A maker of small construction machines sells to flooring contractors and hire shops through dealers. Its customers lay slabs in halls, garages and on upper floors, where hand screeding is slow and uneven and large laser screeds are too heavy or cannot get in. They need a compact ride-on laser concrete screed with a 2.5 m head. One operator drives it. It strikes the concrete off to the plane of the contractor's own rotating laser and leaves a closed surface ready for floating.

The machine works in wet, abrasive, alkaline concrete and is hosed down daily. It crosses reinforcement and membranes that it must not tear, and bases that are not flat. It reaches upper floors by crane. If its power fails it must stand still, and one stop control must end all drive. Wearing parts must be replaceable or adjustable on site. It is a middle-priced product: cost matters, but less than a day lost on a pour. About 150 will be built a year.

| Need | Target or limit |
|---|---|
| Strike-off width | 2,500 mm |
| Slab thickness, wheels on the base | 50 to 250 mm |
| Surface to laser plane | within ±3 mm |
| Output | at least 250 m²/h |
| Travel speed | at least 45 m/min |
| Parked on a ramp, power off | 15° |
| Turning radius, middle of axle | at most 2.5 m |
| Net mass | at most 1,100 kg |
| Length × width × height, head raised | at most 3.6 × 3.0 × 2.6 m |
| Operator | 100 kg |
| Concrete riding on the head | 50 kg |
| Air temperature | up to 40 °C |
| Electrical system | 12 V |
| Crane lifting | four points |

The designer's answer:

**1. Traction sets the loads**

At the limits, machine and operator weigh 1,200 kg. A 15° ramp pulls with 1,200 × 9.81 × sin 15° = 3.05 kN. On tyres of 292 mm radius that is 222 N m for each of four wheels. I choose wheel motors of 460 N m, which together pull 4 × 460 / 0.292 = 6.3 kN. The worst working case is this pull stalled against the head, and it sizes more parts than the head's weight does.

**2. Drive through the pour and trail the head**

A telescopic boom would keep the wheels out of the concrete. But a 250 kg head at 6 m tips with 14.7 kN m, and 1,100 kg acting at 0.6 m resists with only 6.5 kN m. So the machine reverses through the pour and draws the head after it. The tyres reach 683 mm from the centreline, inside the head's width, so their ruts are refilled.

**3. Turn without scrubbing the mesh**

Skid steering is simpler, but it drags the tyres sideways over membrane and mesh. I hinge the frame midway along a 1,200 mm wheelbase. At 30° the radius is 600 / tan 15° = 2.24 m. A second axis lets the front body roll ±10°, so one wheel can rise about 200 mm while all four stay loaded.

- A 50/30 cylinder steers, and its stroke ends are the stops. Its lever falls to 129 mm at one lock, where it pulls with 15.1 kN × 0.129 m = 1.95 kN m. Turning four tyres on their patches takes roughly 4 × 0.8 × 2.94 kN × 0.08 m = 0.75 kN m.
- From the cylinder the lower king bush takes 23.6 × 203 / 138 = 35 kN. On 35 × 19 mm of bronze that is 52 MPa. The 35 mm pin is hardened 42CrMo4.

**4. One pump for ten valves**

Wheels, auger, vibrator and cylinders all need high force in the wet, so they are hydraulic. A 17 kW petrol engine drives a compensated pump: 15 cm³ × 3,600 rpm = 54 l/min, or 10.8 kW at 120 bar. Full travel at 30 rpm takes 4 × 315 cm³ × 30 = 38 l/min and gives 55 m/min. Auger and vibrator take 25 and 9 l/min, which leaves 20 l/min for slow travel and levelling.

Each wheel has a spring-applied brake of 600 N m, released by oil. The stop button cuts valve power and ignition. The valves then close, the brakes go on and the pump goes to zero stroke.

**5. Measure the head, not the frame**

Receivers on the chassis would need stroke sensors, and would read every bump under the wheels. I put each receiver on top of a column rod whose foot carries the head, so it reads the head's height directly. Two columns 1,440 mm apart set height and cross slope. The left foot pin runs in slots, so a slope does not bind the rods.

A through-rod cylinder serves as both guide and actuator; separate slides would need their own protection from grit. With a 63 mm bore and 40 mm rod it lifts 1,861 mm² × 12 MPa = 22 kN, far above the head's weight. Bending sets the rod. On a 50 mm slab a plow stalled at its middle pulls 3.15 kN per column, 622 mm below the middle of the lower guide. That is 1.96 kN m and about 310 MPa, so the rods are 42CrMo4, tempered to a yield of 650 MPa, with a hardened and chromed surface.

Rod and piston are turned as one piece from 65 mm bar. At the piston up to 1.96 × 378 / 449 = 1.65 kN m can remain. A joint there with a 25 mm spigot would see over 1,000 MPa once it gaped, and it would hold up the head. The full 40 mm sees 263 MPa, and the 3 mm radius at the piston's root about 1.83 times that, 480 MPa.

**6. Keep the head square to the slab**

Two 80 × 80 × 5 arms carry the columns, and one cylinder tilts them ±10°. Lift frame and head weigh an estimated 300 kg, centred 0.65 m ahead of the pivot. With 50 kg of concrete at 0.875 m they ask 2.3 kN m. The cylinder's lever is shortest at the low end, 155 mm, and still gives 23.6 × 0.155 = 3.7 kN m. Counterbalance valves hold this cylinder and both columns if a hose bursts.

A turnbuckle sets the head's angle to the columns. It bends the 70 × 50 × 6 tie bar at mid-span, with an estimated 270 MPa at stall.

**7. Strike, cut, close**

- **Plow:** wear steel of 450 HB, 2,500 mm wide, in slots for setting.
- **Auger:** 150 mm across, 146 mm pitch, 200 rpm. Its 200 N m gives 2.7 kN at the flight's edge. Shims lower it as the flights wear.
- **Beam:** a folded channel of 4.76 mm steel, 2,500 mm long with its end plates. At 2.27 m it would leave 230 mm of the plow's width open. The vibrator's 0.009 kg m at 4,500 rpm gives 2.0 kN. Four rubber mounts isolate the head, and bolts catch the beam if they tear. Jack screws set each end ±8 mm.

**8. Hoses, leads and heat**

Pressure, return and brake hoses cross the centre joint beneath the king pin. They slide through a loop on the yoke, which gives them length for full lock and roll. Coiled cords follow the receivers. A duct brings outside air to the engine's fan, and the oil cooler has its own grille. In closed halls and garages the engine's carbon monoxide can kill. It needs closed-loop injection and a catalyst, which heats the bay; the fresh air still needed indoors has to be measured.

**Making it, 150 a year**

- Plates and covers are laser-cut and folded; frames are sawn hollow section. Casting or press tools would not pay for most pieces at this number. The auger's 28 flights make 4,200 a year, which carries a pair of helical dies.
- Most plates are S235. S355 goes to hollow sections, yoke plate, spindle and forks; covers are DC01.
- Frames are MAG welded in jigs. Joint ears, tongues and arm bosses are bored or drilled in line afterwards, because welding moves them.
- Pins, bushes, glands and rods are turned. Manifolds are drilled from aluminium bar.
- Bought: engine, pump, motors, tyres, rims, valves, steering and pitch cylinders, bearings, seals, receivers, sensors and controls.

**Assembly and service**

1. Weld and coat the frames, then press in the bushes.
2. Pin the yoke to the rear frame, slide on the front frame, and fit the steering cylinder.
3. Fit manifolds with their main hoses, battery, tanks, engine with pump, cooler and wheels.
4. Pin on the lift frame. Test the columns on the bench, then clamp them in.
5. Build the head on a table and pin it to the rod feet.
6. Add masts, receivers, hoses and leads. Check slack at full lock and stroke, then bleed, level and close the covers.

For service the hood's lid comes off after two knobs and two screws. The console top lifts off with the controller. The strainer flange is also the oil tank's cleaning hatch.

**Check against the brief**

- **Width 2,500 mm:** met in size; plow and beam both span it. The flights cover 2.04 m. Beyond them, on 0.14 m at the right and 0.32 m at the left, the beam meets concrete 12 mm above the plane instead of 6 mm; how it closes these strips is to be tested.
- **Slabs 50 to 250 mm:** met; the beam's face travels from 0 to 350 mm above the base. Above about 200 mm, motor plates, wheel motors and low hoses enter the concrete and need washing at once.
- **±3 mm:** to be tested. The beam flexes, and its vibrator stands 130 mm left of the middle to clear the turnbuckle, so its amplitude varies along its length. The plow's pull also bends the rods and tilts the head; how well the head's tilt sensor corrects this has to be worked out.
- **250 m²/h:** to be tested.
- **45 m/min:** met, 55.
- **15° ramp:** met; 222 N m asked of each 600 N m brake.
- **Radius 2.5 m:** met, 2.24 m.
- **1,100 kg:** met, 920 kg.
- **Size:** met, about 3.25 × 2.68 × 2.28 m, with hoses, columns up and head tilted up.
- **Operator:** met. At three times his weight the seat post sees 3 kN × 160 mm / 5,100 mm³ = 94 MPa of S355's 355, and the footboard's cheeks about 75 MPa of S235's 235.
- **50 kg on the head:** met, in the lifting sum above.
- **40 °C:** to be tested. The cooler sheds 6 kW at 40 K, so 7 kW would put the oil at 87 °C. About 80 °C is the usual ceiling, so the cooler must shed 7 kW at 40 K. The engine's air also needs a heat run.
- **12 V:** met. Ten coils, fan and sensors together draw 23.5 A of the charging coil's 26 A. Injection's fuel pump, ignition and heated sensor need more than the 2.5 A left, so that engine must have a stronger coil.
- **Four lifting points:** provided, two eyes and two hooks; proof load to be tested.
- **Closed halls and garages:** missed, because of the engine's carbon monoxide.
- **Power failure and stop:** met for lost current, which sets the brakes and ends all drive. If only the engine stalls, the brake valve keeps its current, and the brakes go on only as the oil's pressure leaks away; a pressure switch must cut that current.
- **Wet, alkaline concrete, hosing:** to be tested on seals, hoses and switches. Cement attacks the bare aluminium manifolds, which need a coating.
- **Mesh and membranes:** to be tested; if the tyres' lugs tear them, a smoother tread is needed.
- **Closed surface:** to be tested on a trial pour.
- **Wearing parts:** met; plow and beam unbolt, and slots and shims reset plow and auger.
- **Cost:** not costed; parts and hours must be priced before release.

More weak spots are the rods and the tie bar. A plow caught at one end can put up to 6.3 × 1.97 / 1.44 = 8.6 kN on the near column. That bends its rod with about 850 MPa, above the yield of 650, so the rods must be thicker; at 50 mm they would see about 440 MPa. The tie bar and its welds have to be calculated for the same pull, and made thicker if they yield. How the piston's rings and the upper gland share the stall moment is to be tested.

**Exhaust**

The model that follows still has the carburettor, and lacks the catalyst and the stronger charging coil. This holds up its release, because the exhaust can kill. Still to be worked out with an engine maker are the injected engine's outline and fuel lines, how the stop button cuts its injection, the current its coil must give, and how far the hot catalyst must keep from lid, hoses and tanks.

design.py (build123d, millimetres) builds the pieces and their assembly, and ends with product, the parts list, where each made piece names the folder of its shop programs. Its other words: bodies: what moves as one, the first standing still; joins: how the copies of a body hold; joints: a tree, each at 0 in the pose drawn; stops: copies that meet at the end of a range; loops: pins that close a linkage; rolls: how it runs on the floor; cables: drawn only; order: each copy with the way it comes from, and how far; show: about six seconds of the product at work; along: threaded on before the wire is fixed; seat: steadied by a rider; carries: the load of its use; yearly: how many are made in a year; spec: the ratings, loads, sizes and flows of such a product; drives: what moves each axis; tools: tool points with their payload. Part 1 of 6:

FILE: design.py
"""Ride-on laser concrete screed with a 2.5 m head. x points to the head, y to the machine's left, z up; x = 0 at the columns."""
import math

from build123d import *


# Stock plate
SKIN, T3, T5, T6, T8, T10, T13, T16, T19 = 1.9, 3.04, 4.76, 6.35, 7.94, 9.53, 12.7, 15.88, 19.05
SKIN_R, T3_R, T5_R, T6_R, T8_R = 3, 4, 6, 8, 10  # inside bend radii
EDGE_BREAK = 0.3  # brushed onto open cut edges of pieces too large for the tumbler
SIDES = (-1, 1)  # right, left

# Chassis
JOINT_X, WHEELBASE, TRACK = -1225, 1200, 1150
REAR_X, FRONT_X = JOINT_X - WHEELBASE / 2, JOINT_X + WHEELBASE / 2
CLEARANCE, HALF = 390, 398  # under the floors; half the frames' width
DECK = CLEARANCE + T6
RAIL_W, REAR_RAIL_H, FRONT_RAIL_H, RAIL_WALL = 60, 120, 80, 6
RAIL_Y, INNER = HALF - RAIL_W / 2, HALF - RAIL_W
TAIL_X, REAR_END_X, FRONT_START_X, FRONT_END_X = -2064, -1300, -985, -350
JOINT_TUBE_W, JOINT_TUBE_H, JOINT_TUBE_WALL = 80, 160, 6
KEEL, KEEL_WALL = 60, 5  # under the pitch cylinder's foot
RELAY_SPOTS = [(-1792, 720), (-1792, 770)]  # power, ignition
POST_X, POST_W, POST_TOP = -1825, 130, 870  # uprights that carry the covers and lifting eyes
REAR_WINDOWS = [(-1545, 75, 200, 110), (-1700, -84, 130, 48), (-1688, -7, 36, 30)]  # hose ways: x, y, length, width
FRONT_WINDOWS = [(-535, -125, 110, 70), (-800, -244, 140, 50)]  # hose ways

# Wheels: tyre 23 x 8.5-12 on a 7 x 12 rim, four M12 studs on 110
TYRE_R, TYRE_W, LUG_H, LUGS = 292, 216, 18, 15
RIM_R, RIM_FLANGE_R, RIM_W, RIM_WELL_R, RIM_T, DISC_T = 152, 168, 178, 136, 4, 6
MOTOR_PILOT, MOTOR_PCD, MOTOR_FLANGE, MOTOR_FLANGE_T, MOTOR_LENGTH, MOTOR_NOSE = 125, 160, 140, 16, 150, 95  # orbital wheel motor with a brake in its nose
MOTOR_PORTS, BRAKE_PORTS = 22, (60, 123)  # each side of the axis; the release ports' radius, and how far they lie behind the flange
MOTOR_PLATE_W, MOTOR_PLATE_DROP, GUSSET_X, GUSSET_W = 220, 90, 96, 130
TAPER_D, TAPER_L, HUB_Z, HUB_L, HUB_D, HUB_FLANGE_D, HUB_FLANGE_T = 35, 38, 100, 40, 70, 145, 14  # taper 1:10
HUB_SPIGOT, HUB_SPIGOT_L, HUB_RECESS, HUB_KEY, HUB_KEY_TO, STUD_PCD = 76, 6, 50, 6, 20.5, 110
HUB_WASHER, HUB_THREAD_L = (21, 44, 8), 38  # DIN 7349: the nut's 50 kN press the hub's face with 70 MPa
DISC_Z = HUB_Z + HUB_L

# Centre joint
STEER_RANGE, ROLL_RANGE, ROLL_Z = 30, 10, 465
EAR_R, EAR_ROOT, YOKE_X, YOKE_T, YOKE_HALF, YOKE_FOOT, TONGUE_REACH = 45, 110, 47, 32, 60, 303, 105
KING_PIN, KING_SEAT, THRUST, PLAY = 35, 43, 3, 0.5
KING_SHIM = 2  # a pack over the yoke and one under the lower ear, chosen on assembly, take up the 1.3 that the joint tube's height may stray
LOW_TONGUE_Z, TOP_TONGUE_Z = CLEARANCE + PLAY + THRUST, DECK + JOINT_TUBE_H - PLAY - KING_SHIM - THRUST - T19
SPINDLE, SPINDLE_SPIGOT, SWIVEL_SEAT, SWIVEL_D, SWIVEL_L, SWIVEL_BUSH_L, SWIVEL_THRUST = 60, 50, 70, 90, 240, 50, 4
YOKE_FACE = JOINT_X + YOKE_X + YOKE_T
SPINDLE_L, SPINDLE_THREAD = SWIVEL_L + 2 * (SWIVEL_THRUST + PLAY), 38
SWIVEL_X, NOSE_X, NOSE_HALF, SWIVEL_PLATE_X = YOKE_FACE + PLAY + SWIVEL_THRUST, -1135, 65, -925
HORN_HALF, HORN_KNEE, HORN_TIP, HORN_RELIEF = 120, 10, 40, 12  # the nose plate's two roll stops
LOOP_D, LOOP_HALF, LOOP_DROP, LOOP_R = 12, 48, 50, 20  # the hose loop under the yoke
STEER_X, STEER_Y, STEER_Z, STEER_ARM_W, STEER_NOTCH = YOKE_FACE - YOKE_T / 2, 170, 338, 50, 50

# Bought cylinders, 50/30 with eyes for 25 mm pins
RAM_BORE, RAM_ROD, RAM_TUBE, RAM_DEAD, RAM_EYE, RAM_EYE_W, RAM_NECK, RAM_BASE, RAM_PISTON, RAM_GLAND = 50, 30, 60, 205, 50, 30, 29, 22, 40, 73
STEER_STROKE, PITCH_STROKE, PIN, LUG_GAP = 175, 60, 25, 31
STEER_OUT = 94  # run out so far when straight: the ends of the stroke are the steering stops
STEER_BASE_X = STEER_X - RAM_DEAD - STEER_STROKE - STEER_OUT
RAM_GRIP = LUG_GAP + 2 * T13
PIN_FIT, PRESS, PIN_HOLE = 0.06, 0.08, 0.2  # running clearance off a shaft; oversize of a bush; play in a cut lug
BUSH_CLOSES = 0.06  # what a bush's bore loses when it is pressed in
CIRCLIPS = {20: (19, 1.2, 4, 2.6), 25: (23.9, 1.2, 4.4, 3), 30: (28.6, 1.5, 5, 3.5), 35: (33, 1.5, 5.6, 3.9)}  # DIN 471: groove, thickness, lug, width
PIN_HEAD, PIN_FLAT, KEEPER_W = 6, 1, 10  # a welded keeper stops each pin but the columns' foot pins from turning
KING_GRIP = JOINT_TUBE_H + T6 + 2 * T19 + KING_SHIM

# Engine bay
ENGINE_X, MOUNT_D, MOUNT_H, MOUNT_X, MOUNT_YS, ENGINE_FOOT = -1525, 50, 30, 95, (-225, -40), 14
CRANK_Z, PTO_Y, BELL_L, BELL_PCD, PUMP_L, PUMP_BOLTS = DECK + MOUNT_H + 134, -10, 125, 165, 178, 146  # SAE B pump flange, pilot 101.6
CRANK_L, PUMP_SHAFT_L, PUMP_COUPLING_Y = 62, 41, 25  # how far the two shafts stand into the bell (SAE J744 B), and where their coupling begins
SUCTION_Y, SUCTION_BORE, DRAIN_Y, DRAIN_Z, FILTER_Y, FILTER_Z = 252, 32, 272, 682, 200, 790
OIL_PORTS = [(FILTER_Y, FILTER_Z), (DRAIN_Y, DRAIN_Z)]  # return, the pump's case drain
HATCH, HATCH_D, HATCH_PCD, HATCH_SCREWS, HATCH_T = 90, 140, 116, 6, 7.5  # the strainer's flange closes the oil tank's cleaning hole
TAILPIPE, TAILPIPE_END = (-1403, 70), 300
DUCT_HALF, DUCT_MOUTH, DUCT_H, DUCT_EYE, DUCT_GAP = 115, 222, 295, 180, 1.5  # intake duct: half widths at the fan and at the hood, height, opening, room to the hood
COOLER_X, COOLER_L, COOLER_H, COOLER_BOLTS = -1545, 280, 300, 310
BATTERY_X, BATTERY_Y, BATTERY = -1742, -239, (131, 197, 186)
BATTERY_BAR_X, BATTERY_BOLTS = BATTERY_X - 25, (-352, -125)  # the earthed bar keeps 30 from the plus clamp
TANK_X, TANK_D, TANK_H, OIL_Y, OIL_W, FUEL_Y, FUEL_W = -1906, 188, 470, 127, 410, -209, 246
TANK_Z, TANK_FOOT_L, TANK_FOOT_W, TANK_BOLTS = DECK + T13, 160, 40, 110
TANK_FEET = [OIL_Y - 160, OIL_Y + 160, FUEL_Y - 60, FUEL_Y + 60]
OIL_FILLER, FUEL_FILLER, NECK_D, NECK_BORE, NECK_L = (-1905, 275), (-1925, -190), 54, 42, 176
NECK_THREAD, NECK_THREAD_L, DIPSTICK = 45, 16, 400  # M45 x 2
TRAY_D, TRAY_DEPTH, TRAY_DRAIN = 100, 28, 38  # a sealed tray round each neck drains to the ground behind the console
TANK_BOSS_D, TANK_BOSS_L, TANK_BOSS_SPIGOT = 46, 16, 40
FUEL_TAP = (-135, 845)  # it and the engine's fuel pump lie above the 17 l level, so that a split hose drains nothing
TANK_DRAINS = [(TANK_X, 60), (TANK_X, FUEL_Y)]
G38, G12, G1, G114, G38_PITCH, G12_PITCH, G1_PITCH = 16.7, 21, 33.2, 41.9, 1.337, 1.814, 2.309  # ISO 228 pipe threads
ADAPTOR_H, NOSE_L, NUT_GRIP, NUT_L = 21, 12, 9.5, 17.5  # BS 5200: a port adaptor with a 60 degree cone, and the swivel nut that screws on it
FITTING_L, ELBOW_H, ELBOW_L, TEE_L, TEE_BRANCH = 42, 21, 52, 52, (32, 26)

# Manifolds for size 10 screw-in valves (four-way cavity C-10-4, 7/8-14 UNF)
BLOCK_W, BLOCK_H, STATION, BLOCK_END, BLOCK_THREAD = 70, 100, 52, 33, 16
BLOCK_FEET = [(-22, -STATION / 2), (22, STATION / 2)]
CAVITY_THREAD, CAVITY_PITCH, CAVITY_THREAD_L, CAVITY_SEAT, SEAT_ANGLE, LEAD_IN = 22.2, 1.814, 16, 23.9, 15, 20  # the O-ring under the hexagon lies in the seat
CAVITY = [(20.5, 22.2), (19.05, 38.1), (17.48, 54), (15.88, 63.5)]  # the thread's core and the three sealing bores: diameter, depth
WAY_Z = {"B": BLOCK_H - 18.3, "P": BLOCK_H - 34.1, "A": BLOCK_H - 50, "T": 26}  # heights of the four ways
PORT_Z = {"A": WAY_Z["A"] - 4, "B": WAY_Z["B"] + 4}  # spread, for the spanner
GALLERY, GALLERY_X, NOSE_WAY, WAY, PORT_DEPTH = 15, {"P": -20, "T": 0}, 14, 6.35, 15
RECESS_D, RECESS_H, RECESS_OUT = 18, 6, 6  # it joins each cavity to the pressure gallery, which passes beside the sealing bores
BLOCKS = [(-1765, 71), (-715, -115), (-715, 115)]
BLOCK_VALVES = [("brake", "rear travel", "steering", "relief"), ("right column", "front travel", "pitch"), ("left column", "vibrator", "auger")]
WORK_PORTS = {"brake": "B", "relief": ""}  # the other valves have A and B
REGULATOR_L = 60
HOLDING_BLOCK, HOLDING_PORTS = (14, 102, 50, 30), (40, 76)  # a column's counterbalance valve: below and above its banjo, width, thickness; its two inlets

# Covers
HOOD_FRONT, HOOD_BACK, HOOD_R, HOOD_LOW, SKIRT_Z, HOOD_STEP_X = -1237, -1800, 20, 440, 490, -1620
HOOD_TOP_FRONT, HOOD_TOP_BACK, GATE_HALF, GATE_TOP = 818, 876, 130, 590
VENT_X, VENT_Z, VENT_D, VENT_PITCH, VENT_COLUMNS, VENT_ROWS, VENT_RISE = -1735, 580, 16, 35, 12, 9, 27
GRILLE_SLOT, GRILLE_PITCH, GRILLE_COLUMNS, GRILLE_ZS = (122, 10), 13, 20, (605, 732)  # on the left side: 0.048 m2 of outside air for the oil cooler
HOOD_SCREWS = [(-1340, 470), (-1580, 470), (-1780, 620), (-1780, 800)]
LID_TOP, LID_NOSE, LID_KNEE, LID_R, LID_EDGE, LID_RIM, LID_TILT = 904, 846, -1367, 500, 18, 798, 6
LID_HALF, LID_REST_Y = HALF + SKIN + 0.5, 150
LID_SCREW_Y, LID_SCREW_Z, KNOB_X, KNOB_Y = 250, 808, -1772, 60
CONSOLE_BACK, CONSOLE_TOP, RIM_TOP, RIM_X, LEDGE = -2070, 1045, 1075, -2005, 50
CONSOLE_SCREWS = [(-1900, 502), (-2030, 502), (-1820, 620)]
SLOT_COLUMNS, SLOT_PITCH, SLOT_ROWS, SLOT_SIZE = 13, 52, (610, 735, 860), (90, 14)
EYE_X, EYE_Z, EYE_OUT, EYE_R, EYE_HOLE, EYE_BOLTS = -1816, 935, 42, 30, 36, [(-1866, 815), (-1866, 850)]
COVER_X, COVER_D, COVER_HALF, COVER_TOP, COVER_FOOT, COVER_SCREWS = -707, 150, 362, 700, 32, 45
GRAB_D, GRAB_WALL, GRAB_HALF, GRAB_OUT, GRAB_R, GRAB_Z = 25, 2, 250, 115, 55, 1050
BACKER = (100, 150)
THROTTLE = (-1960, 850)
TAB, TOP_SCREWS = 26, [(x, s * (HALF - 13)) for x in (-1840, -1975) for s in SIDES]  # the console's top lifts off with the controller
PANEL_HOLE, TOGGLE_HOLE = 22.3, 12.3
STOP_AT, KEY_AT, STICK_AT = (-1930, -70), (-1900, -310), (-1950, 60)
TOGGLES = [(-1885, y) for y in (-10, 30, 110, 150, 190)]
DISPLAY_Y, DISPLAY_L, DISPLAY_H, DISPLAY_SCREWS = -197, 394, 25, 300
SEAT_LEAD_HOLE = (26, SKIRT_Z + 45)
BOX_Z, BOX_SIZE, BOX_EARS, BOARD_SIZE, BOARD_T, BOARD_Z = 984, (300, 104, 58), 370, (270, 84), 1.6, 10  # controller
BOARD_SCREWS = [(65 * k, s * 37) for k in range(-2, 3) for s in SIDES]
VALVES = ["rear travel", "steering", "brake", "pump", "right column", "front travel", "pitch", "left column", "vibrator", "auger"]
ON_OFF = ("brake", "pump", "vibrator")  # one coil each; the others are proportional, with two
PLUG_Y, PLUG_X = 24, {"console": -128, **{valve: -96 + 18 * k for k, valve in enumerate(VALVES)}, "sensors": 84, "display": 97, "supply": 114}  # the board's keyed plugs
PLUG_H, SUPPLY_PLUG_H, ENTRY_Z = 18, 29, 42  # mated heights above the board; the cable entries

# Operator's station
STEP_Z, STEP_L, STEP_HALF, STEP_LIP = 360, 396, 300, 40
SEAT_POST, SEAT_POST_X, SEAT_Z, SEAT_X, SEAT_BOLTS, STAY_ANGLE = 40, -2420, 800, -2540, (170, 110), 30
SEAT_SLIDE, SEAT_PLATE = 80, (290, 150)  # slots set the backrest 600 to 680 from the console
SEAT_POST_WALL, STAY_BAR = 3, (12, 30)

# Lift frame
PIVOT_X, PIVOT_Z, PITCH_RANGE = -580, 657, 10
BEAM, BEAM_WALL, BEAM_X, BEAM_HALF, ARM_Y, ARM_TAIL, BRACE_X = 80, 5, -95, 785, 260, 37, -470
BEAM_TOP, BEAM_BACK, BEAM_FRONT = PIVOT_Z + BEAM / 2, BEAM_X - BEAM / 2, BEAM_X + BEAM / 2
BOSS_D, BOSS_L, BOSS_SEAT, ARM_BUSH_L = 50, 88, 32, 30
TOWER_GAP = BOSS_L + 2 * (THRUST + PLAY)
PITCH_EYE, PITCH_SLOPE = (-190, 602), 18  # the cylinder's rod pin and its slope: the two ends of the stroke are the stops of the pitch
PITCH_OUT = 29  # run out so far when the columns are upright
PITCH_L = RAM_DEAD + PITCH_STROKE + PITCH_OUT
PITCH_BASE = (PITCH_EYE[0] - PITCH_L * math.cos(math.radians(PITCH_SLOPE)), PITCH_EYE[1] - PITCH_L * math.sin(math.radians(PITCH_SLOPE)))
HOOK_Y, HOOK_H, GUIDE_BOLT_Y, HOSE_HOLE, HOSE_HOLE_Y, SENSOR_Y, JUNCTION_Y = 285, 148, 185, 56, 167, -245, 215
SADDLE_HALF, SADDLE_GAP, SADDLE_Z, CAP_D, CLAMP_SCREWS = 65, 1, 22, 51, 52

# Columns
COLUMN_Y, LIFT_RANGE = 720, (-150, 200)
BARREL_D, BARREL_BORE, BARREL_Z, BARREL_L, ROD_D = 80, 63, 618, 581, 40
GLAND_FLANGE, GLAND_L, GLAND_THREAD, GLAND_THREAD_L, GLAND_RING_Z, GLAND_RING = 6, 92, 68, 24, 50, (57.4, 5)  # M68 x 2; O-ring groove
GLAND_BORE, SEAL_D, SEAL_H, SEAL_Z, GUIDE_D, GUIDE_L, SPANNER_HOLES = 40.4, 50, 7, 16, 44, 40, 62
PISTON_L = BARREL_L - 2 * (GLAND_L - GLAND_FLANGE) - (LIFT_RANGE[1] - LIFT_RANGE[0])
PISTON_Z, PISTON_GROOVE, PISTON_NOSE, PISTON_NOSE_L = BARREL_Z + GLAND_L - GLAND_FLANGE - LIFT_RANGE[0], 53, 56, 10
PISTON_D, WEAR_Z, WEAR_GROOVE = BARREL_BORE - 0.5, 13, (60, 9.7)  # only its two wear rings touch the bore; their grooves
PISTON_SEAL_Z, PISTON_ROOT = (PISTON_L - SEAL_H) / 2, (50, 4, 3)  # a recess round the rod in each face clears the guide bush: outside, depth, root radius, which bears a stall with 480 MPa
ROD_STUD, ROD_TOP, MAST_THREAD = 28, 1482, 24
FOOT_THREAD, FOOT_PITCH, FOOT_NECK, FOOT_NECK_L, FOOT_NECK_R = 33, 1.5, 30.6, 3, 1.5  # the neck bears the wheels' full pull on the plow with 280 MPa
ROD_FLATS, ROD_FLATS_Z = (36, 22), 20  # for a spanner, where no seal runs: across, long; below the rod's top
PORT_ZS, PORT_BOSS_D, PORT_BOSS_L, PORT_SINK = (91, BARREL_L - 91), 26, 24, 4
FOOT_PIN, FOOT_Z, FOOT_TOP, FOOT_SIZE = 20, 360, 408, (49, 50, 75)
FOOT_FIT = 0.03  # in bored feet and forks: the head rocks by less than 0.8 at the beam's edge
MAST_D, MAST_WALL, MAST_L, MAST_OFFSET, MAST_SWING, MAST_TOPS, MAST_CLAMP_T = 40, 3, 520, 45, 128, (2000, 1890), 15.88
RECEIVER_Z, RECEIVER_OUT, RECEIVER_L, RECEIVER_D = 1720, 88, 256, 72

# Head
GRADE, HEAD_W = 150, 2500
HOUSING_BACK, HOUSING_FRONT, HOUSING_TOP, HOUSING_HALF, HOUSING_EAR, BACK_LOW, FRONT_LOW = -175, 135, 320, 1150, 1185, 215, 160
PLOW_LOW, PLOW_TOP, PLOW_R, PLOW_WING, PLOW_SWEEP, PLOW_BEVEL, PLOW_BOLT_Z = GRADE + 12, 322, 20, 55, 20, 30, 265
PLOW_BOLTS = [(k - 3.5) * 300 for k in range(8)]
RIB_YS, RIB_W = (-1010, -935, 935, 1010), 30
TIE, TIE_H, TIE_WALL, TIE_HALF, FORK_FROM, FORK_TO, FORK_H, FLOAT, FLOAT_SPARE = 50, 70, 6, 660, 550, 800, 60, 42, 2
BRACKET_HALF, BRACKET_FOOT, BRACKET_BOLTS, BRACKET_BOLT_Y = 112, 75, (-92, 92), 52
STRUT_TOP, STRUT_LOW, ROD_END_W, ROD_END_L = (110, 450), (185, 275), 21, 66
SLEEVE_END, SLEEVE_FLATS, SLEEVE_THREAD = 42, 27, 32
STRUT_L = math.dist(STRUT_TOP, STRUT_LOW)
AUGER_X, AUGER_D, AUGER_PITCH, AUGER_TUBE, AUGER_WALL, AUGER_FROM, AUGER_TO, FLIGHTS = 30, 150, 146, 60, 5, -1120, 951, 28
AUGER_Z, JOURNAL, STUB_PLUG, STUB_COLLAR = GRADE + 6 + AUGER_D / 2, 30, 45, 8
INNER_PLATE_Y, BEARING_BOLTS, BEARING_FLANGE, BEARING_L = 963, 117, 14, 40.2  # UCFL206
IDLE_STUB_L, DRIVE_STUB_L, MOTOR_SHAFT, KEY_L = 68, 107, 25, 40
COUPLING_Y, AUGER_JAWS, PUMP_JAWS = 1021, (80, 70, 45, 24), (65, 58, 35, 20)  # jaw couplings of size 38 and 28: outside, hub, hub's length, spider
KEY_W, KEY_DEPTH, KEY_TO = 8, 4, 18.3
SHOE_BACK, SHOE_FRONT, IDLE_SHOE_L, SHOE_STUD_X, SHOE_STUD_YS = -95, 90, 80, 62, (-1115, 1050, 1115)  # the auger hangs on studs; shims under the top lower it as it wears
SAE_A_PILOT, SAE_A_BOLTS, AUGER_MOTOR_L, AUGER_PORTS = 82.55, 106.4, 140, (20, 70)
MOTOR_SEAT, JOURNAL_D, STUB_RELIEF = 82.6, JOURNAL - 0.02, (29.4, 3)  # the grinding wheel runs out in the relief
SCREED_L, SCREED_BACK, SCREED_FRONT, SCREED_LIP, SCREED_FLARE = HEAD_W - 2 * T5, 200, 395, 62, 20  # its end plates make up the head's width
BRIDGE_X, BRIDGE_L, BRIDGE_W, BRIDGE_TOP, HANGER_SPAN, ISOLATOR_XS, ISOLATOR_D, ISOLATOR_H = 295, 160, 172, 210, 1260, (255, 335), 40, 30
BRIDGE_TOE, TOE_NOSE, TOE_ROOT, TOE_R = 60, 5, 24, 20  # the legs run out in soft toes: their length, height at tip and root, and the root's radius
HANGER_YS = [s * HANGER_SPAN / 2 for s in SIDES]
HANGER_BOLTS = [(s * 42, z) for s in SIDES for z in (240, 292)]
HANGER_GAP, TROWEL_W = 36, 90
HANGER_SET, JACK_X, JACK_Z, JACK_L, JACK_LUG = 8, 112, 332, 45, (48, 40)  # a jack screw sets each end of the beam so far up or down in slots
CATCH_GAP, CATCH_HOLE = 3, 17  # a bolt catches the beam if its rubbers tear
HEAD_SENSOR = (-100, 680)  # it reads the head's own tilt, which the rods' bending adds to
CORD_CLIP_Y, CLIP_REACH, CLIP_T = 565, 14, 2  # a clip takes the pull of the cord's loop off that sensor's plug
VIBRATOR_X, VIBRATOR_Y, VIBRATOR_H, VIBRATOR_FEET, VIBRATOR_FOOT_T, VIBRATOR_PORTS = 280, 130, 70, (70, 140), 14, (115, 16, 32)  # beside the strut

# Standard fasteners: across flats and head height; nut heights; head diameters
HEXAGONS = {5: (8, 3.5), 6: (10, 4), 8: (13, 5.3), 10: (16, 6.4), 12: (18, 7.5), 14: (21, 8.8), 16: (24, 10), 20: (30, 12.5)}
NUTS = {"ISO4032": {10: 8.4, 12: 10.8}, "ISO4035": {10: 5, 16: 8}, "ISO10511": {5: 4.7, 8: 6.8, 10: 8.4, 12: 10.8, 16: 14.8, 20: 18}}
NYLON_RINGS = {5: 1.5, 8: 2.4, 10: 3, 12: 3.6, 16: 4.8, 20: 6}
WASHERS = {6: (6.4, 12, 1.6), 8: (8.4, 16, 1.6), 10: (10.5, 20, 2)}  # bore, outside, thickness
CAP_HEADS = {3: (5.5, 2.5), 4: (7, 3), 5: (8.5, 4), 6: (10, 5), 8: (13, 6), 10: (16, 8), 12: (18, 10)}

X, Y, Z = Vector(1, 0, 0), Vector(0, 1, 0), Vector(0, 0, 1)
CUT, BASE = Mode.SUBTRACT, (Align.CENTER, Align.CENTER, Align.MIN)


# ---------------------------------------------------------------- features

def at(x=0, y=0, z=0, up=Z, right=None):
    """A place with its own z along up and its own x along right."""
    up = Vector(up).normalized()
    return Plane((x, y, z), right or (Y if abs(up.X) > 0.9 else X), up).location


def polar(r, angle):
    return r * math.cos(math.radians(angle)), r * math.sin(math.radians(angle))


def bolt_circle(pcd, count, start=45):
    return [polar(pcd / 2, start + 360 * k / count) for k in range(count)]


def grid(width, height, x=0, y=0):
    return [(x + a * width / 2, y + b * height / 2) for a in SIDES for b in SIDES]


def shape(*corners, mode=Mode.ADD):
    """In a sketch: a polygon whose corners are (x, y) or (x, y, radius)."""
    points = [Vector(c[0], c[1]) for c in corners]
    if sum(a.cross(b).Z for a, b in zip(points, points[1:] + points[:1])) < 0:
        points.reverse()
    face = Face(Wire.make_polygon(points))
    for x, y, radius in (c for c in corners if len(c) > 2 and c[2]):
        face = face.fillet_2d(radius, [face.vertices().sort_by_distance((x, y, 0))[0]])
    add(face, mode=mode)


def lug(x, y, radius, *root):
    """In a sketch: a round end about (x, y) whose flanks run to the root's corners, given clockwise."""
    tangents = []
    for (px, py, *_), way in ((root[0], 1), (root[-1], -1)):
        angle = math.degrees(math.atan2(py - y, px - x) + way * math.acos(radius / math.hypot(px - x, py - y)))
        tangents.append(tuple(a + b for a, b in zip((x, y), polar(radius, angle))))
    shape(tangents[0], *root, tangents[1])
    with Locations((x, y)):
        Circle(radius)


def holes(diameter, *spots):
    """In a sketch: round holes."""
    with Locations(*spots):
        Circle(diameter / 2, mode=CUT)


def slots(width, travel, *spots, angle=0):
    """In a sketch: slots in which a screw or pin can move so far."""
    with Locations(*spots):
        SlotCenterToCenter(travel, width, rotation=angle, mode=CUT)


def windows(*spots, radius=12):
    for x, y, length, width in spots:
        with Locations((x, y)):
            RectangleRounded(length, width, radius, mode=CUT)


def folded(line, thickness, radius, plane):
    """The section of a bent sheet: line is one face, the metal lies on its left, radius is inside the bends; a corner (x, y, radius) has its own."""
    points, radii = [Vector(p[:2]) for p in line], [p[2] if len(p) > 2 else radius for p in line]
    normals = [Z.cross(b - a).normalized() for a, b in zip(points, points[1:])]
    near, far = [], []
    for k, point in enumerate(points):
        a, b = normals[max(k - 1, 0)], normals[min(k, len(normals) - 1)]
        other, turn = point + (a + b) * (thickness / (1 + a.dot(b))), a.cross(b).Z
        bent = abs(turn) > 1e-6
        near.append((point.X, point.Y, bent * (radii[k] + thickness * (turn > 0))))
        far.append((other.X, other.Y, bent * (radii[k] + thickness * (turn < 0))))
    with BuildSketch(plane) as section:
        shape(*near, *far[::-1])
    return section.sketch


def break_edges(sheet, size):
    """Chamfers the cut edges of a sheet on both its faces, which run on through the bends; size 0 leaves it as cut."""
    if size:
        faces, meeting, rims = sheet.faces().sort_by(SortBy.AREA), {}, []
        for face in faces:
            for edge in face.edges():
                meeting.setdefault(edge, []).append(face)
        for skin in ([faces[-1]], [faces[-2]]):
            for face in skin:
                for edge in face.edges():
                    beside = next(f for f in meeting[edge] if f != face)
                    lean = beside.normal_at(edge @ 0.5).dot(face.normal_at(edge @ 0.5))
                    if lean < 0.1:
                        rims.append(edge)
                    elif lean > 0.999 and beside not in skin:
                        skin.append(beside)
        chamfer(rims, size)


def break_ends(tube):
    """Chamfers the sawn ends of a hollow section that lies along x, inside and out."""
    chamfer(tube.faces().filter_by(Axis.X).edges(), EDGE_BREAK)


def block(x0, x1, y0, y1, z0, z1, mode=Mode.ADD):
    with Locations(((x0 + x1) / 2, (y0 + y1) / 2, (z0 + z1) / 2)):
        Box(abs(x1 - x0), abs(y1 - y0), abs(z1 - z0), mode=mode)


def boss(diameter, length, *places, mode=Mode.ADD):
    """Round bosses that stand on the places."""
    with Locations(*places or [(0, 0, 0)]):
        Cylinder(diameter / 2, length, align=BASE, mode=mode)


def drill(diameter, depth, *places):
    boss(diameter, depth, *places, mode=CUT)


def core(thread, pitch):
    """The stock drill for a thread."""
    return round(thread - pitch, 1) if thread < 15 else round(2 * (thread - pitch)) / 2


def tap(thread, pitch, depth, *places):
    """Blind tapped holes: the thread, and the core hole three pitches deeper."""
    drill(thread, depth, *places)
    drill(core(thread, pitch), depth + 3 * pitch, *places)


def turned(*profile):
    """The half section (diameter, z) of a round piece, to revolve about z."""
    with BuildSketch(Plane.XZ) as section:
        shape(*[(p[0] / 2, *p[1:]) for p in profile])
    return section.sketch


def hexagon(flats, plane=Plane.XY):
    with BuildSketch(plane) as section:
        RegularPolygon(flats / 2, 6, major_radius=False)
    return section.sketch


def pad(width, height, radius, plane=Plane.XY):
    with BuildSketch(plane) as section:
        RectangleRounded(width, height, radius)
    return section.sketch


def box_section(width, height, wall):
    """Stock hollow section, to extrude along x."""
    with BuildSketch(Plane.YZ) as section:
        RectangleRounded(width, height, 1.6 * wall)
        RectangleRounded(width - 2 * wall, height - 2 * wall, 0.6 * wall, mode=CUT)
    return section.sketch


def ring(bore, outside, length):
    with BuildPart() as part:
        boss(outside, length)
        drill(bore, length)
    return part.part


# ---------------------------------------------------------------- rear frame

def make_rear_floor(edge_break=EDGE_BREAK):
    with BuildPart() as floor:
        with BuildSketch():
            shape((TAIL_X, -HALF), (REAR_END_X, -HALF), (REAR_END_X, HALF), (TAIL_X, HALF))
            windows(*REAR_WINDOWS)
            holes(11, *[(ENGINE_X + s * MOUNT_X, y) for s in SIDES for y in MOUNT_YS])
            holes(9, *[(TANK_X + s * TANK_BOLTS / 2, y) for s in SIDES for y in TANK_FEET])
            holes(9, *[(BLOCKS[0][0] + x, BLOCKS[0][1] + y) for x, y in BLOCK_FEET])
            holes(9, (BATTERY_BAR_X, BATTERY_BOLTS[1]))
            holes(42, TAILPIPE, *TANK_DRAINS)
        extrude(amount=T6)
        break_edges(floor, edge_break)
    return floor.part


def rear_rail(side):
    middle, level = (TAIL_X + REAR_END_X) / 2, DECK + REAR_RAIL_H / 2
    screws = [(x, z) for x, z in HOOD_SCREWS + CONSOLE_SCREWS if z < DECK + REAR_RAIL_H]
    tops = [(COOLER_X + s * COOLER_BOLTS / 2, RAIL_Y) for s in SIDES] if side > 0 else [(BATTERY_BAR_X, BATTERY_BOLTS[0])]
    with BuildPart() as rail:
        extrude(box_section(RAIL_W, REAR_RAIL_H, RAIL_WALL), (REAR_END_X - TAIL_X) / 2, both=True)
        break_ends(rail)
        drill(6, RAIL_WALL + 1, *[at(x - middle, side * RAIL_W / 2, z - level, Y * -side) for x, z in screws])
        drill(6, RAIL_WALL + 1, *[at(x - middle, y - side * RAIL_Y, REAR_RAIL_H / 2, -Z) for x, y in tops])
    return rail.part


def make_right_rear_rail():
    return rear_rail(-1)


def make_left_rear_rail():
    return rear_rail(1)


def make_joint_tube():
    with BuildPart() as tube:
        extrude(box_section(JOINT_TUBE_W, JOINT_TUBE_H, JOINT_TUBE_WALL), INNER, both=True)
    return tube.part


def make_tail_tube():
    with BuildPart() as tube:
        extrude(box_section(RAIL_W, REAR_RAIL_H, RAIL_WALL), INNER, both=True)
        drill(6, RAIL_WALL + 1, at(0, -RAIL_W / 2, 0, Y))  # vent for welding
    return tube.part


def make_joint_ear():
    root = REAR_END_X - JOINT_TUBE_W + 10 - JOINT_X
    with BuildPart() as ear:
        with BuildSketch():
            lug(0, 0, EAR_R, (root, -EAR_ROOT), (root, EAR_ROOT))
            holes(KING_PIN, (0, 0))
        extrude(amount=T19)
    return ear.part


def make_motor_plate():
    half, top = MOTOR_PLATE_W / 2, CLEARANCE - TYRE_R
    with BuildPart() as plate:
        with BuildSketch():
            shape((-half, top), (-half, -MOTOR_PLATE_DROP, 40), (half, -MOTOR_PLATE_DROP, 40), (half, top))
            holes(MOTOR_PILOT + 0.3, (0, 0))
            holes(12, *bolt_circle(MOTOR_PCD, 4))
        extrude(amount=T13)
    return plate.part


def make_motor_gusset():
    with BuildPart() as gusset:
        with BuildSketch():
            shape((0, 0), (0, -GUSSET_W - 15), (15, -GUSSET_W - 15), (GUSSET_W, -15), (GUSSET_W, 0))
        extrude(amount=T8)
    return gusset.part


def make_cover_post():
    foot = DECK + REAR_RAIL_H
    with BuildPart() as post:
        with BuildSketch():
            shape((-POST_W / 2, 0), (POST_W / 2, 0), (POST_W / 2, POST_TOP - foot, 10), (-POST_W / 2, POST_TOP - foot, 10))
            holes(6, *[(x - POST_X, z - foot) for x, z in HOOD_SCREWS + CONSOLE_SCREWS + RELAY_SPOTS if z > foot])
            holes(10, *[(x - POST_X, z - foot) for x, z in EYE_BOLTS])
        extrude(amount=T13)
    return post.part


STEER_POST_X, STEER_POST_FOOT = STEER_BASE_X - STEER_Y + YOKE_HALF, 308


def make_steering_post(edge_break=EDGE_BREAK):
    """Its rib runs back to the tail tube."""
    tail = TAIL_X + 10 - STEER_POST_X
    with BuildPart() as post:
        with BuildSketch():
            shape((0, 0), (0, STEER_POST_FOOT - CLEARANCE), (-STEER_NOTCH - 8, STEER_POST_FOOT - CLEARANCE), (-140, -45), (tail, -25), (tail, 0))
        extrude(amount=T19)
        break_edges(post, edge_break)
    return post.part


def notched_arm(plate):
    """Its notch slides over a plate of this thickness."""
    root, half = YOKE_HALF - STEER_Y - STEER_NOTCH, plate / 2 + 16
    with BuildPart() as arm:
        with BuildSketch():
            lug(0, 0, STEER_ARM_W / 2, (root, -half), (root, half))
            with Locations((root, 0)):
                Rectangle(2 * STEER_NOTCH, plate + 0.6, mode=CUT)
            holes(PIN + PIN_HOLE, (0, 0))
        extrude(amount=T13)
    return arm.part


def make_steering_arm():
    return notched_arm(T19)


def make_steering_lever():
    return notched_arm(YOKE_T)


def make_footboard(edge_break=EDGE_BREAK):
    with BuildPart() as board:
        extrude(folded([(0, -STEP_LIP), (0, 0), (-STEP_L, 0), (-STEP_L, -STEP_LIP)], T3, T3_R, Plane.XZ), STEP_HALF, both=True)
        drill(22, T3, *[at(-45 - 50 * i, 60 * (k - 4), -T3) for i in range(6) for k in range(9)])
        break_edges(board, edge_break)
    return board.part


def make_footboard_cheek(edge_break=EDGE_BREAK):
    low, high = STEP_Z - STEP_LIP - 8, SKIRT_Z - 6
    with BuildPart() as cheek:
        with BuildSketch():
            shape((0, low - STEP_Z), (0, high - STEP_Z), (-60, high - STEP_Z, 20), (-STEP_L - 8, 12, 10), (-STEP_L - 8, low - STEP_Z, 10))
            holes(64, (-62, 58))
            holes(40, (-148, 44))
        extrude(amount=T8)
        break_edges(cheek, edge_break)
    return cheek.part


def make_step_tube():
    """It carries the seat post from cheek to cheek."""
    with BuildPart() as tube:
        extrude(box_section(SEAT_POST, SEAT_POST, SEAT_POST_WALL), STEP_HALF, both=True)
        drill(6, 4, at(0, SEAT_POST / 2, 0, -Y))  # vent for welding
    return tube.part


def make_seat_post():
    with BuildPart() as post:
        extrude(box_section(SEAT_POST, SEAT_POST, SEAT_POST_WALL), SEAT_Z - STEP_Z)
        drill(6, 4, at(30, SEAT_POST / 2, 0, -Y))  # vent for welding
    return post.part


STAY_REACH = 160  # from the post's back to the stay's middle under the seat
STAY_L = STAY_REACH / math.sin(math.radians(STAY_ANGLE))


def make_seat_stay():
    with BuildPart() as stay:
        with BuildSketch(Plane.YZ.offset(-60)):
            Rectangle(*STAY_BAR)
        extrude(amount=STAY_L + 120)
        split(bisect_by=Plane((0, 0, 0), z_dir=(*polar(1, 90 - STAY_ANGLE), 0)))
        split(bisect_by=Plane((STAY_L, 0, 0), z_dir=(*polar(-1, -STAY_ANGLE), 0)))
    return stay.part


def make_seat_plate():
    with BuildPart() as plate:
        with BuildSketch():
            RectangleRounded(*SEAT_PLATE, 15)
            slots(9, SEAT_SLIDE, *grid(*SEAT_BOLTS))
        extrude(amount=T6)
    return plate.part


# ---------------------------------------------------------------- centre joint

def tongue(reach):
    with BuildPart() as plate:
        with BuildSketch():
            lug(0, 0, EAR_R, (reach, EAR_R), (reach, -EAR_R))
            holes(KING_SEAT, (0, 0))
        extrude(amount=T19)
    return plate.part


def make_lower_tongue():
    return tongue(YOKE_X)


def make_upper_tongue():
    return tongue(TONGUE_REACH)


def make_yoke_plate():
    with BuildPart() as plate:
        with BuildSketch():
            shape(*[(s * YOKE_HALF, z - ROLL_Z) for s, z in ((-1, YOKE_FOOT), (1, YOKE_FOOT), (1, TOP_TONGUE_Z), (-1, TOP_TONGUE_Z))])
            holes(SPINDLE_SPIGOT + 0.1, (0, 0))
        extrude(amount=YOKE_T)
    return plate.part


def make_hose_loop():
    """It holds the hoses that cross the centre joint up out of the concrete, and lets them slide."""
    with BuildPart() as loop:
        with BuildLine():
            FilletPolyline((0, -LOOP_HALF), (LOOP_DROP, -LOOP_HALF), (LOOP_DROP, LOOP_HALF), (0, LOOP_HALF), radius=LOOP_R)
        with BuildSketch(Plane.YZ):
            with Locations((-LOOP_HALF, 0)):
                Circle(LOOP_D / 2)
        sweep()
    return loop.part


def make_spindle():
    """Its spigot stands through the yoke plate and is welded behind it, so that the thrust face stays clean."""
    d, tail = SPINDLE - PIN_FIT, -YOKE_T - 8
    with BuildPart() as spindle:
        revolve(turned((0, tail), (SPINDLE_SPIGOT - 2, tail), (SPINDLE_SPIGOT, tail + 1), (SPINDLE_SPIGOT, 0), (d, 0), (d, SPINDLE_L - 1), (d - 2, SPINDLE_L), (0, SPINDLE_L)))
        tap(20, 2.5, SPINDLE_THREAD, at(z=SPINDLE_L, up=-Z))
    return spindle.part


def make_swivel_tube():
    with BuildPart() as tube:
        revolve(turned((SWIVEL_SEAT + 2, 0), (SWIVEL_D, 0), (SWIVEL_D, SWIVEL_L), (SWIVEL_SEAT + 2, SWIVEL_L), (SWIVEL_SEAT, SWIVEL_L - 1), (SWIVEL_SEAT, 1)))
        drill(6, 13, at(SWIVEL_D / 2, 0, SWIVEL_L / 2, -X))  # for the grease nipple
    return tube.part


def make_swivel_washer():
    return ring(21, SWIVEL_D, T13)


def flanged_bush(bore, seat, length, flange, thickness):
    """Its flange stands on z = 0, and the sleeve points down. It is packed with grease on assembly."""
    d, bore = seat + PRESS, bore + BUSH_CLOSES
    with BuildPart() as bush:
        revolve(turned((bore + 1, -length), (d - 1, -length), (d, -length + 0.5), (d, 0), (flange, 0), (flange, thickness), (bore + 1, thickness), (bore, thickness - 0.5), (bore, -length + 0.5)))
    return bush.part


def make_king_bush():
    return flanged_bush(KING_PIN, KING_SEAT, T19, 60, THRUST)


def make_swivel_bush():
    return flanged_bush(SPINDLE, SWIVEL_SEAT, SWIVEL_BUSH_L, 86, SWIVEL_THRUST)


def make_arm_bush():
    return flanged_bush(PIN, BOSS_SEAT, ARM_BUSH_L, 44, THRUST)


def headed_pin(size, grip, kept=True, fit=PIN_FIT):
    """Its head stands on z = 0, with a flat for the keeper; the groove for a DIN 471 circlip begins just past the grip."""
    groove, clip, *_ = CIRCLIPS[size]
    d, head, top, start = size - fit, size + 10, PIN_HEAD, -grip - PLAY
    end = start - clip - 0.1
    with BuildPart() as pin:
        revolve(turned((0, top), (head - 2, top), (head, top - 1), (head, 0), (d, 0), (d, start), (groove, start), (groove, end), (d, end), (d, end - 3), (d - 2, end - 4), (0, end - 4)))
        if kept:
            block(-head, -size / 2 - PIN_FLAT, -head, head, 0, top, CUT)
    return pin.part


def make_pin_keeper():
    with BuildPart() as keeper:
        extrude(pad(KEEPER_W, 22, 1.5), T6)
    return keeper.part


def make_king_pin():
    return headed_pin(KING_PIN, KING_GRIP)


def make_cylinder_pin():
    return headed_pin(PIN, RAM_GRIP)


def make_arm_pin():
    return headed_pin(PIN, TOWER_GAP + 2 * T13)


def make_foot_pin():
    return headed_pin(FOOT_PIN, TIE + 2 * T10, kept=False, fit=FOOT_FIT)


# ---------------------------------------------------------------- front frame and wheels

def make_front_floor(edge_break=EDGE_BREAK):
    with BuildPart() as floor:
        with BuildSketch():
            shape((NOSE_X, -NOSE_HALF), (FRONT_START_X, -HALF), (FRONT_END_X, -HALF), (FRONT_END_X, HALF), (FRONT_START_X, HALF), (NOSE_X, NOSE_HALF))
            windows(*FRONT_WINDOWS)
            holes(9, *[(x + dx, y + dy) for x, y in BLOCKS[1:] for dx, dy in BLOCK_FEET])
        extrude(amount=T6)
        break_edges(floor, edge_break)
    return floor.part


COVER_SCREW_Y = COVER_HALF + COVER_FOOT - 12


def front_rail(side):
    middle = (FRONT_START_X + FRONT_END_X) / 2
    with BuildPart() as rail:
        extrude(box_section(RAIL_W, FRONT_RAIL_H, RAIL_WALL), (FRONT_END_X - FRONT_START_X) / 2, both=True)
        break_ends(rail)
        drill(6, RAIL_WALL + 1, *[at(COVER_X + s * COVER_SCREWS - middle, side * (COVER_SCREW_Y - RAIL_Y), FRONT_RAIL_H / 2, -Z) for s in SIDES])
    return rail.part


def make_right_front_rail():
    return front_rail(-1)


def make_left_front_rail():
    return front_rail(1)


def make_front_tube():
    with BuildPart() as tube:
        extrude(box_section(RAIL_W, FRONT_RAIL_H, RAIL_WALL), INNER, both=True)
        drill(6, RAIL_WALL + 1, at(0, RAIL_W / 2, 0, -Y))  # vent for welding
    return tube.part


def make_keel():
    with BuildPart() as tube:
        extrude(box_section(KEEL, KEEL, KEEL_WALL), FRONT_END_X - SWIVEL_PLATE_X)
        break_ends(tube)
    return tube.part


def make_nose_plate():
    """At each end of the roll one of its horns lies flat against the upper tongue's flank."""
    root, tip = (Vector(EAR_R, TOP_TONGUE_Z - ROLL_Z + rise).rotate(Axis.Z, -ROLL_RANGE) for rise in (-HORN_RELIEF, T19))
    side = [(NOSE_HALF, DECK - ROLL_Z, 0), (HORN_HALF, HORN_KNEE, 20), (tip.X + HORN_TIP, tip.Y, 8), (tip.X, tip.Y, 2), (root.X, root.Y, HORN_RELIEF)]
    crown = (0, root.Y + root.X * math.tan(math.radians(ROLL_RANGE)), SWIVEL_D / 2)
    with BuildPart() as plate:
        with BuildSketch():
            shape(*side, crown, *[(-y, z, radius) for y, z, radius in side[::-1]])
            holes(SWIVEL_D + 0.4, (0, 0))
        extrude(amount=T19)
    return plate.part


def make_swivel_plate():
    low, shoulder = DECK - ROLL_Z, DECK + FRONT_RAIL_H - 10 - ROLL_Z
    with BuildPart() as plate:
        with BuildSketch():
            shape((-INNER, low), (INNER, low), (INNER, shoulder), (NOSE_HALF, 62, 30), (-NOSE_HALF, 62, 30), (-INNER, shoulder))
            holes(SWIVEL_D + 0.4, (0, 0))
        extrude(amount=T13)
    return plate.part


def make_tower(edge_break=EDGE_BREAK):
    """It laps over the front tube, which takes the pull of the lift arms."""
    end, top = FRONT_END_X - PIVOT_X, DECK + FRONT_RAIL_H - PIVOT_Z
    with BuildPart() as tower:
        with BuildSketch():
            lug(0, 0, 40, (72, -118), (end, top + 16), (end, top), (end - RAIL_W, top), (end - RAIL_W, DECK - PIVOT_Z), (-48, DECK - PIVOT_Z))
            holes(PIN + PIN_HOLE, (0, 0))
        extrude(amount=T13)
        break_edges(tower, edge_break)
    return tower.part


def make_pitch_foot_lug():
    """Its toe butts on the front tube."""
    tube, deck = FRONT_END_X - RAIL_W - PITCH_BASE[0], DECK - PITCH_BASE[1]
    toe = deck + FRONT_RAIL_H - 12
    with BuildPart() as plate:
        with BuildSketch():
            lug(0, 0, 26, (27, toe), (tube, toe), (tube, deck), (-95, deck))
            holes(PIN + PIN_HOLE, (0, 0))
        extrude(amount=T13)
    return plate.part


def make_hub():
    small, top = TAPER_D - TAPER_L / 10, HUB_L + HUB_SPIGOT_L
    with BuildPart() as hub:
        revolve(turned((TAPER_D, 0), (HUB_D - 2, 0), (HUB_D, 1), (HUB_D, HUB_L - HUB_FLANGE_T), (HUB_FLANGE_D, HUB_L - HUB_FLANGE_T), (HUB_FLANGE_D, HUB_L), (HUB_SPIGOT, HUB_L),
                       (HUB_SPIGOT, top - 1), (HUB_SPIGOT - 2, top), (HUB_RECESS, top), (HUB_RECESS, TAPER_L), (small, TAPER_L)))
        drill(12, HUB_L, *[at(*p, HUB_L, -Z) for p in bolt_circle(STUD_PCD, 4)])
        block(0, HUB_KEY_TO, -HUB_KEY / 2, HUB_KEY / 2, 0, TAPER_L, CUT)
    return hub.part


# ---------------------------------------------------------------- tanks and manifolds

def tank_front(width, ports, hatches=()):
    with BuildPart() as shell:
        extrude(folded([(-TANK_D / 2, -width / 2), (TANK_D / 2, -width / 2), (TANK_D / 2, width / 2), (-TANK_D / 2, width / 2)], T3, T3_R, Plane.XY), TANK_H)
        drill(TANK_BOSS_SPIGOT + 0.3, T3, *[at(TANK_D / 2, y, z - TANK_Z, -X) for y, z in ports])
        for y, z in hatches:
            drill(HATCH, T3, at(TANK_D / 2, y, z - TANK_Z, -X))
    return shell.part


def tank_back(width, filler, drain_y):
    reach, half = TANK_D / 2 - T3, width / 2 - T3
    with BuildPart() as shell:
        extrude(folded([(reach, TANK_H), (-TANK_D / 2, TANK_H), (-TANK_D / 2, 0), (reach, 0)], T3, T3_R, Plane.XZ), half, both=True)
        fillet(shell.edges().filter_by(Axis.Z).group_by(Axis.X)[-1], T3_R)  # to lie in the front's bends
        drill(NECK_BORE, T3, at(*filler, TANK_H, -Z))
        drill(12, T3, at(0, drain_y))
    return shell.part


def make_oil_tank_front():
    return tank_front(OIL_W, [(y - OIL_Y, z) for y, z in OIL_PORTS], [(SUCTION_Y - OIL_Y, CRANK_Z)])


def make_oil_tank_back():
    return tank_back(OIL_W, (OIL_FILLER[0] - TANK_X, OIL_FILLER[1] - OIL_Y), TANK_DRAINS[0][1] - OIL_Y)


def make_fuel_tank_front():
    return tank_front(FUEL_W, [(FUEL_TAP[0] - FUEL_Y, FUEL_TAP[1])])


def make_fuel_tank_back():
    return tank_back(FUEL_W, (FUEL_FILLER[0] - TANK_X, FUEL_FILLER[1] - FUEL_Y), TANK_DRAINS[1][1] - FUEL_Y)


def make_tank_foot():
    with BuildPart() as foot:
        with BuildSketch():
            RectangleRounded(TANK_FOOT_L, TANK_FOOT_W, 6)
            holes(8, *[(s * TANK_BOLTS / 2, 0) for s in SIDES])
        extrude(amount=T13)
    return foot.part


def make_tank_boss():
    with BuildPart() as socket:
        revolve(turned((G1, -8), (TANK_BOSS_SPIGOT, -8), (TANK_BOSS_SPIGOT, 0), (TANK_BOSS_D, 0), (TANK_BOSS_D, TANK_BOSS_L), (G1, TANK_BOSS_L)))
    return socket.part


def make_tank_flange():
    """It is seal welded inside and out; the tank's wall closes its tapped holes."""
    with BuildPart() as flange:
        with BuildSketch():
            Circle(HATCH_D / 2)
            holes(HATCH, (0, 0))
            holes(8, *bolt_circle(HATCH_PCD, HATCH_SCREWS, 0))
        extrude(amount=T13)
    return flange.part


def make_filler_neck():
    with BuildPart() as neck:
        revolve(turned((NECK_BORE, 0), (NECK_D, 0), (NECK_D, NECK_L), (NECK_THREAD, NECK_L), (NECK_THREAD, NECK_L - NECK_THREAD_L), (NECK_THREAD - 2, NECK_L - NECK_THREAD_L),
                       (NECK_THREAD - 2, NECK_L - NECK_THREAD_L - 6), (NECK_BORE, NECK_L - NECK_THREAD_L - 6)))
    return neck.part

def make_battery_cleat():
    """With the right rail it frames the battery's foot."""
    inside, outside, end = BATTERY[0] / 2 + 0.5, BATTERY[0] / 2 + 13, BATTERY[1] / 2 + 0.5
    rail, screw = -INNER - BATTERY_Y + 10, BATTERY_BOLTS[1] - BATTERY_Y
    with BuildPart() as cleat:
        with BuildSketch():
            shape((-outside, rail), (-inside, rail), (-inside, end, 3), (inside, end, 3), (inside, rail), (outside, rail), (outside, screw + 14, 8), (-outside, screw + 14, 8))
            holes(8, (BATTERY_BAR_X - BATTERY_X, screw))
        extrude(amount=T10)
    return cleat.part


def make_battery_bar():
    span = BATTERY_BOLTS[1] - BATTERY_BOLTS[0]
    with BuildPart() as bar:
        with BuildSketch():
            RectangleRounded(30, span + 26, 5)
            holes(6.6, (0, -span / 2))
            holes(9, (0, span / 2))
        extrude(amount=T8)
    return bar.part


def block_length(valves):
    return (len(valves) - 1) * STATION + 2 * BLOCK_END


def stations(valves):
    """Where each valve stands along its block."""
    return {valve: BLOCK_END + k * STATION - block_length(valves) / 2 for k, valve in enumerate(valves)}


def work_ports(valves):
    return [(y, way) for valve, y in stations(valves).items() for way in WORK_PORTS.get(valve, "AB")]


def cavity_cones():
    """The O-ring seat, and the lead-in of each sealing bore: large and small diameter, depth of the large one, angle."""
    return [(CAVITY_SEAT, CAVITY_THREAD, 0, SEAT_ANGLE)] + [(large, small, depth, LEAD_IN) for (large, depth), (small, _) in zip(CAVITY, CAVITY[1:])]


def manifold(valves):
    length, ys = block_length(valves), stations(valves).values()
    mouths = [at(0, y, BLOCK_H, -Z) for y in ys]
    ends = [at(GALLERY_X[way], s * length / 2, WAY_Z[way], Y * -s) for s in SIDES for way in "PT"]
    with BuildPart() as body:
        Box(BLOCK_W, length, BLOCK_H, align=BASE)
        for diameter, depth in [(CAVITY_THREAD, CAVITY_THREAD_L), *CAVITY, (NOSE_WAY, BLOCK_H - WAY_Z["T"])]:
            drill(diameter, depth, *mouths)
        for large, small, depth, angle in cavity_cones():
            with Locations(*[mouth * at(z=depth) for mouth in mouths]):
                Cone(large / 2, small / 2, (large - small) / 2 / math.tan(math.radians(angle)), align=BASE, mode=CUT)
        with BuildSketch(Plane.XY.offset(WAY_Z["P"])):
            with Locations(*[(-RECESS_OUT / 2, y) for y in ys]):
                SlotCenterToCenter(RECESS_OUT, RECESS_D)
        extrude(amount=RECESS_H / 2, both=True, mode=CUT)
        tap(G12, G12_PITCH, PORT_DEPTH, *ends)
        drill(GALLERY, length / 2, *ends)
        tap(G38, G38_PITCH, PORT_DEPTH, *[at(BLOCK_W / 2, y, PORT_Z[way], -X) for y, way in work_ports(valves)])
        drill(WAY, BLOCK_W / 2, *[at(BLOCK_W / 2, y, WAY_Z[way], -X) for y, way in work_ports(valves)])
        tap(8, 1.25, BLOCK_THREAD, *[at(*p) for p in BLOCK_FEET])
    return body.part


def make_manifold():
    return manifold(BLOCK_VALVES[1])


def make_rear_manifold():
    return manifold(BLOCK_VALVES[0])
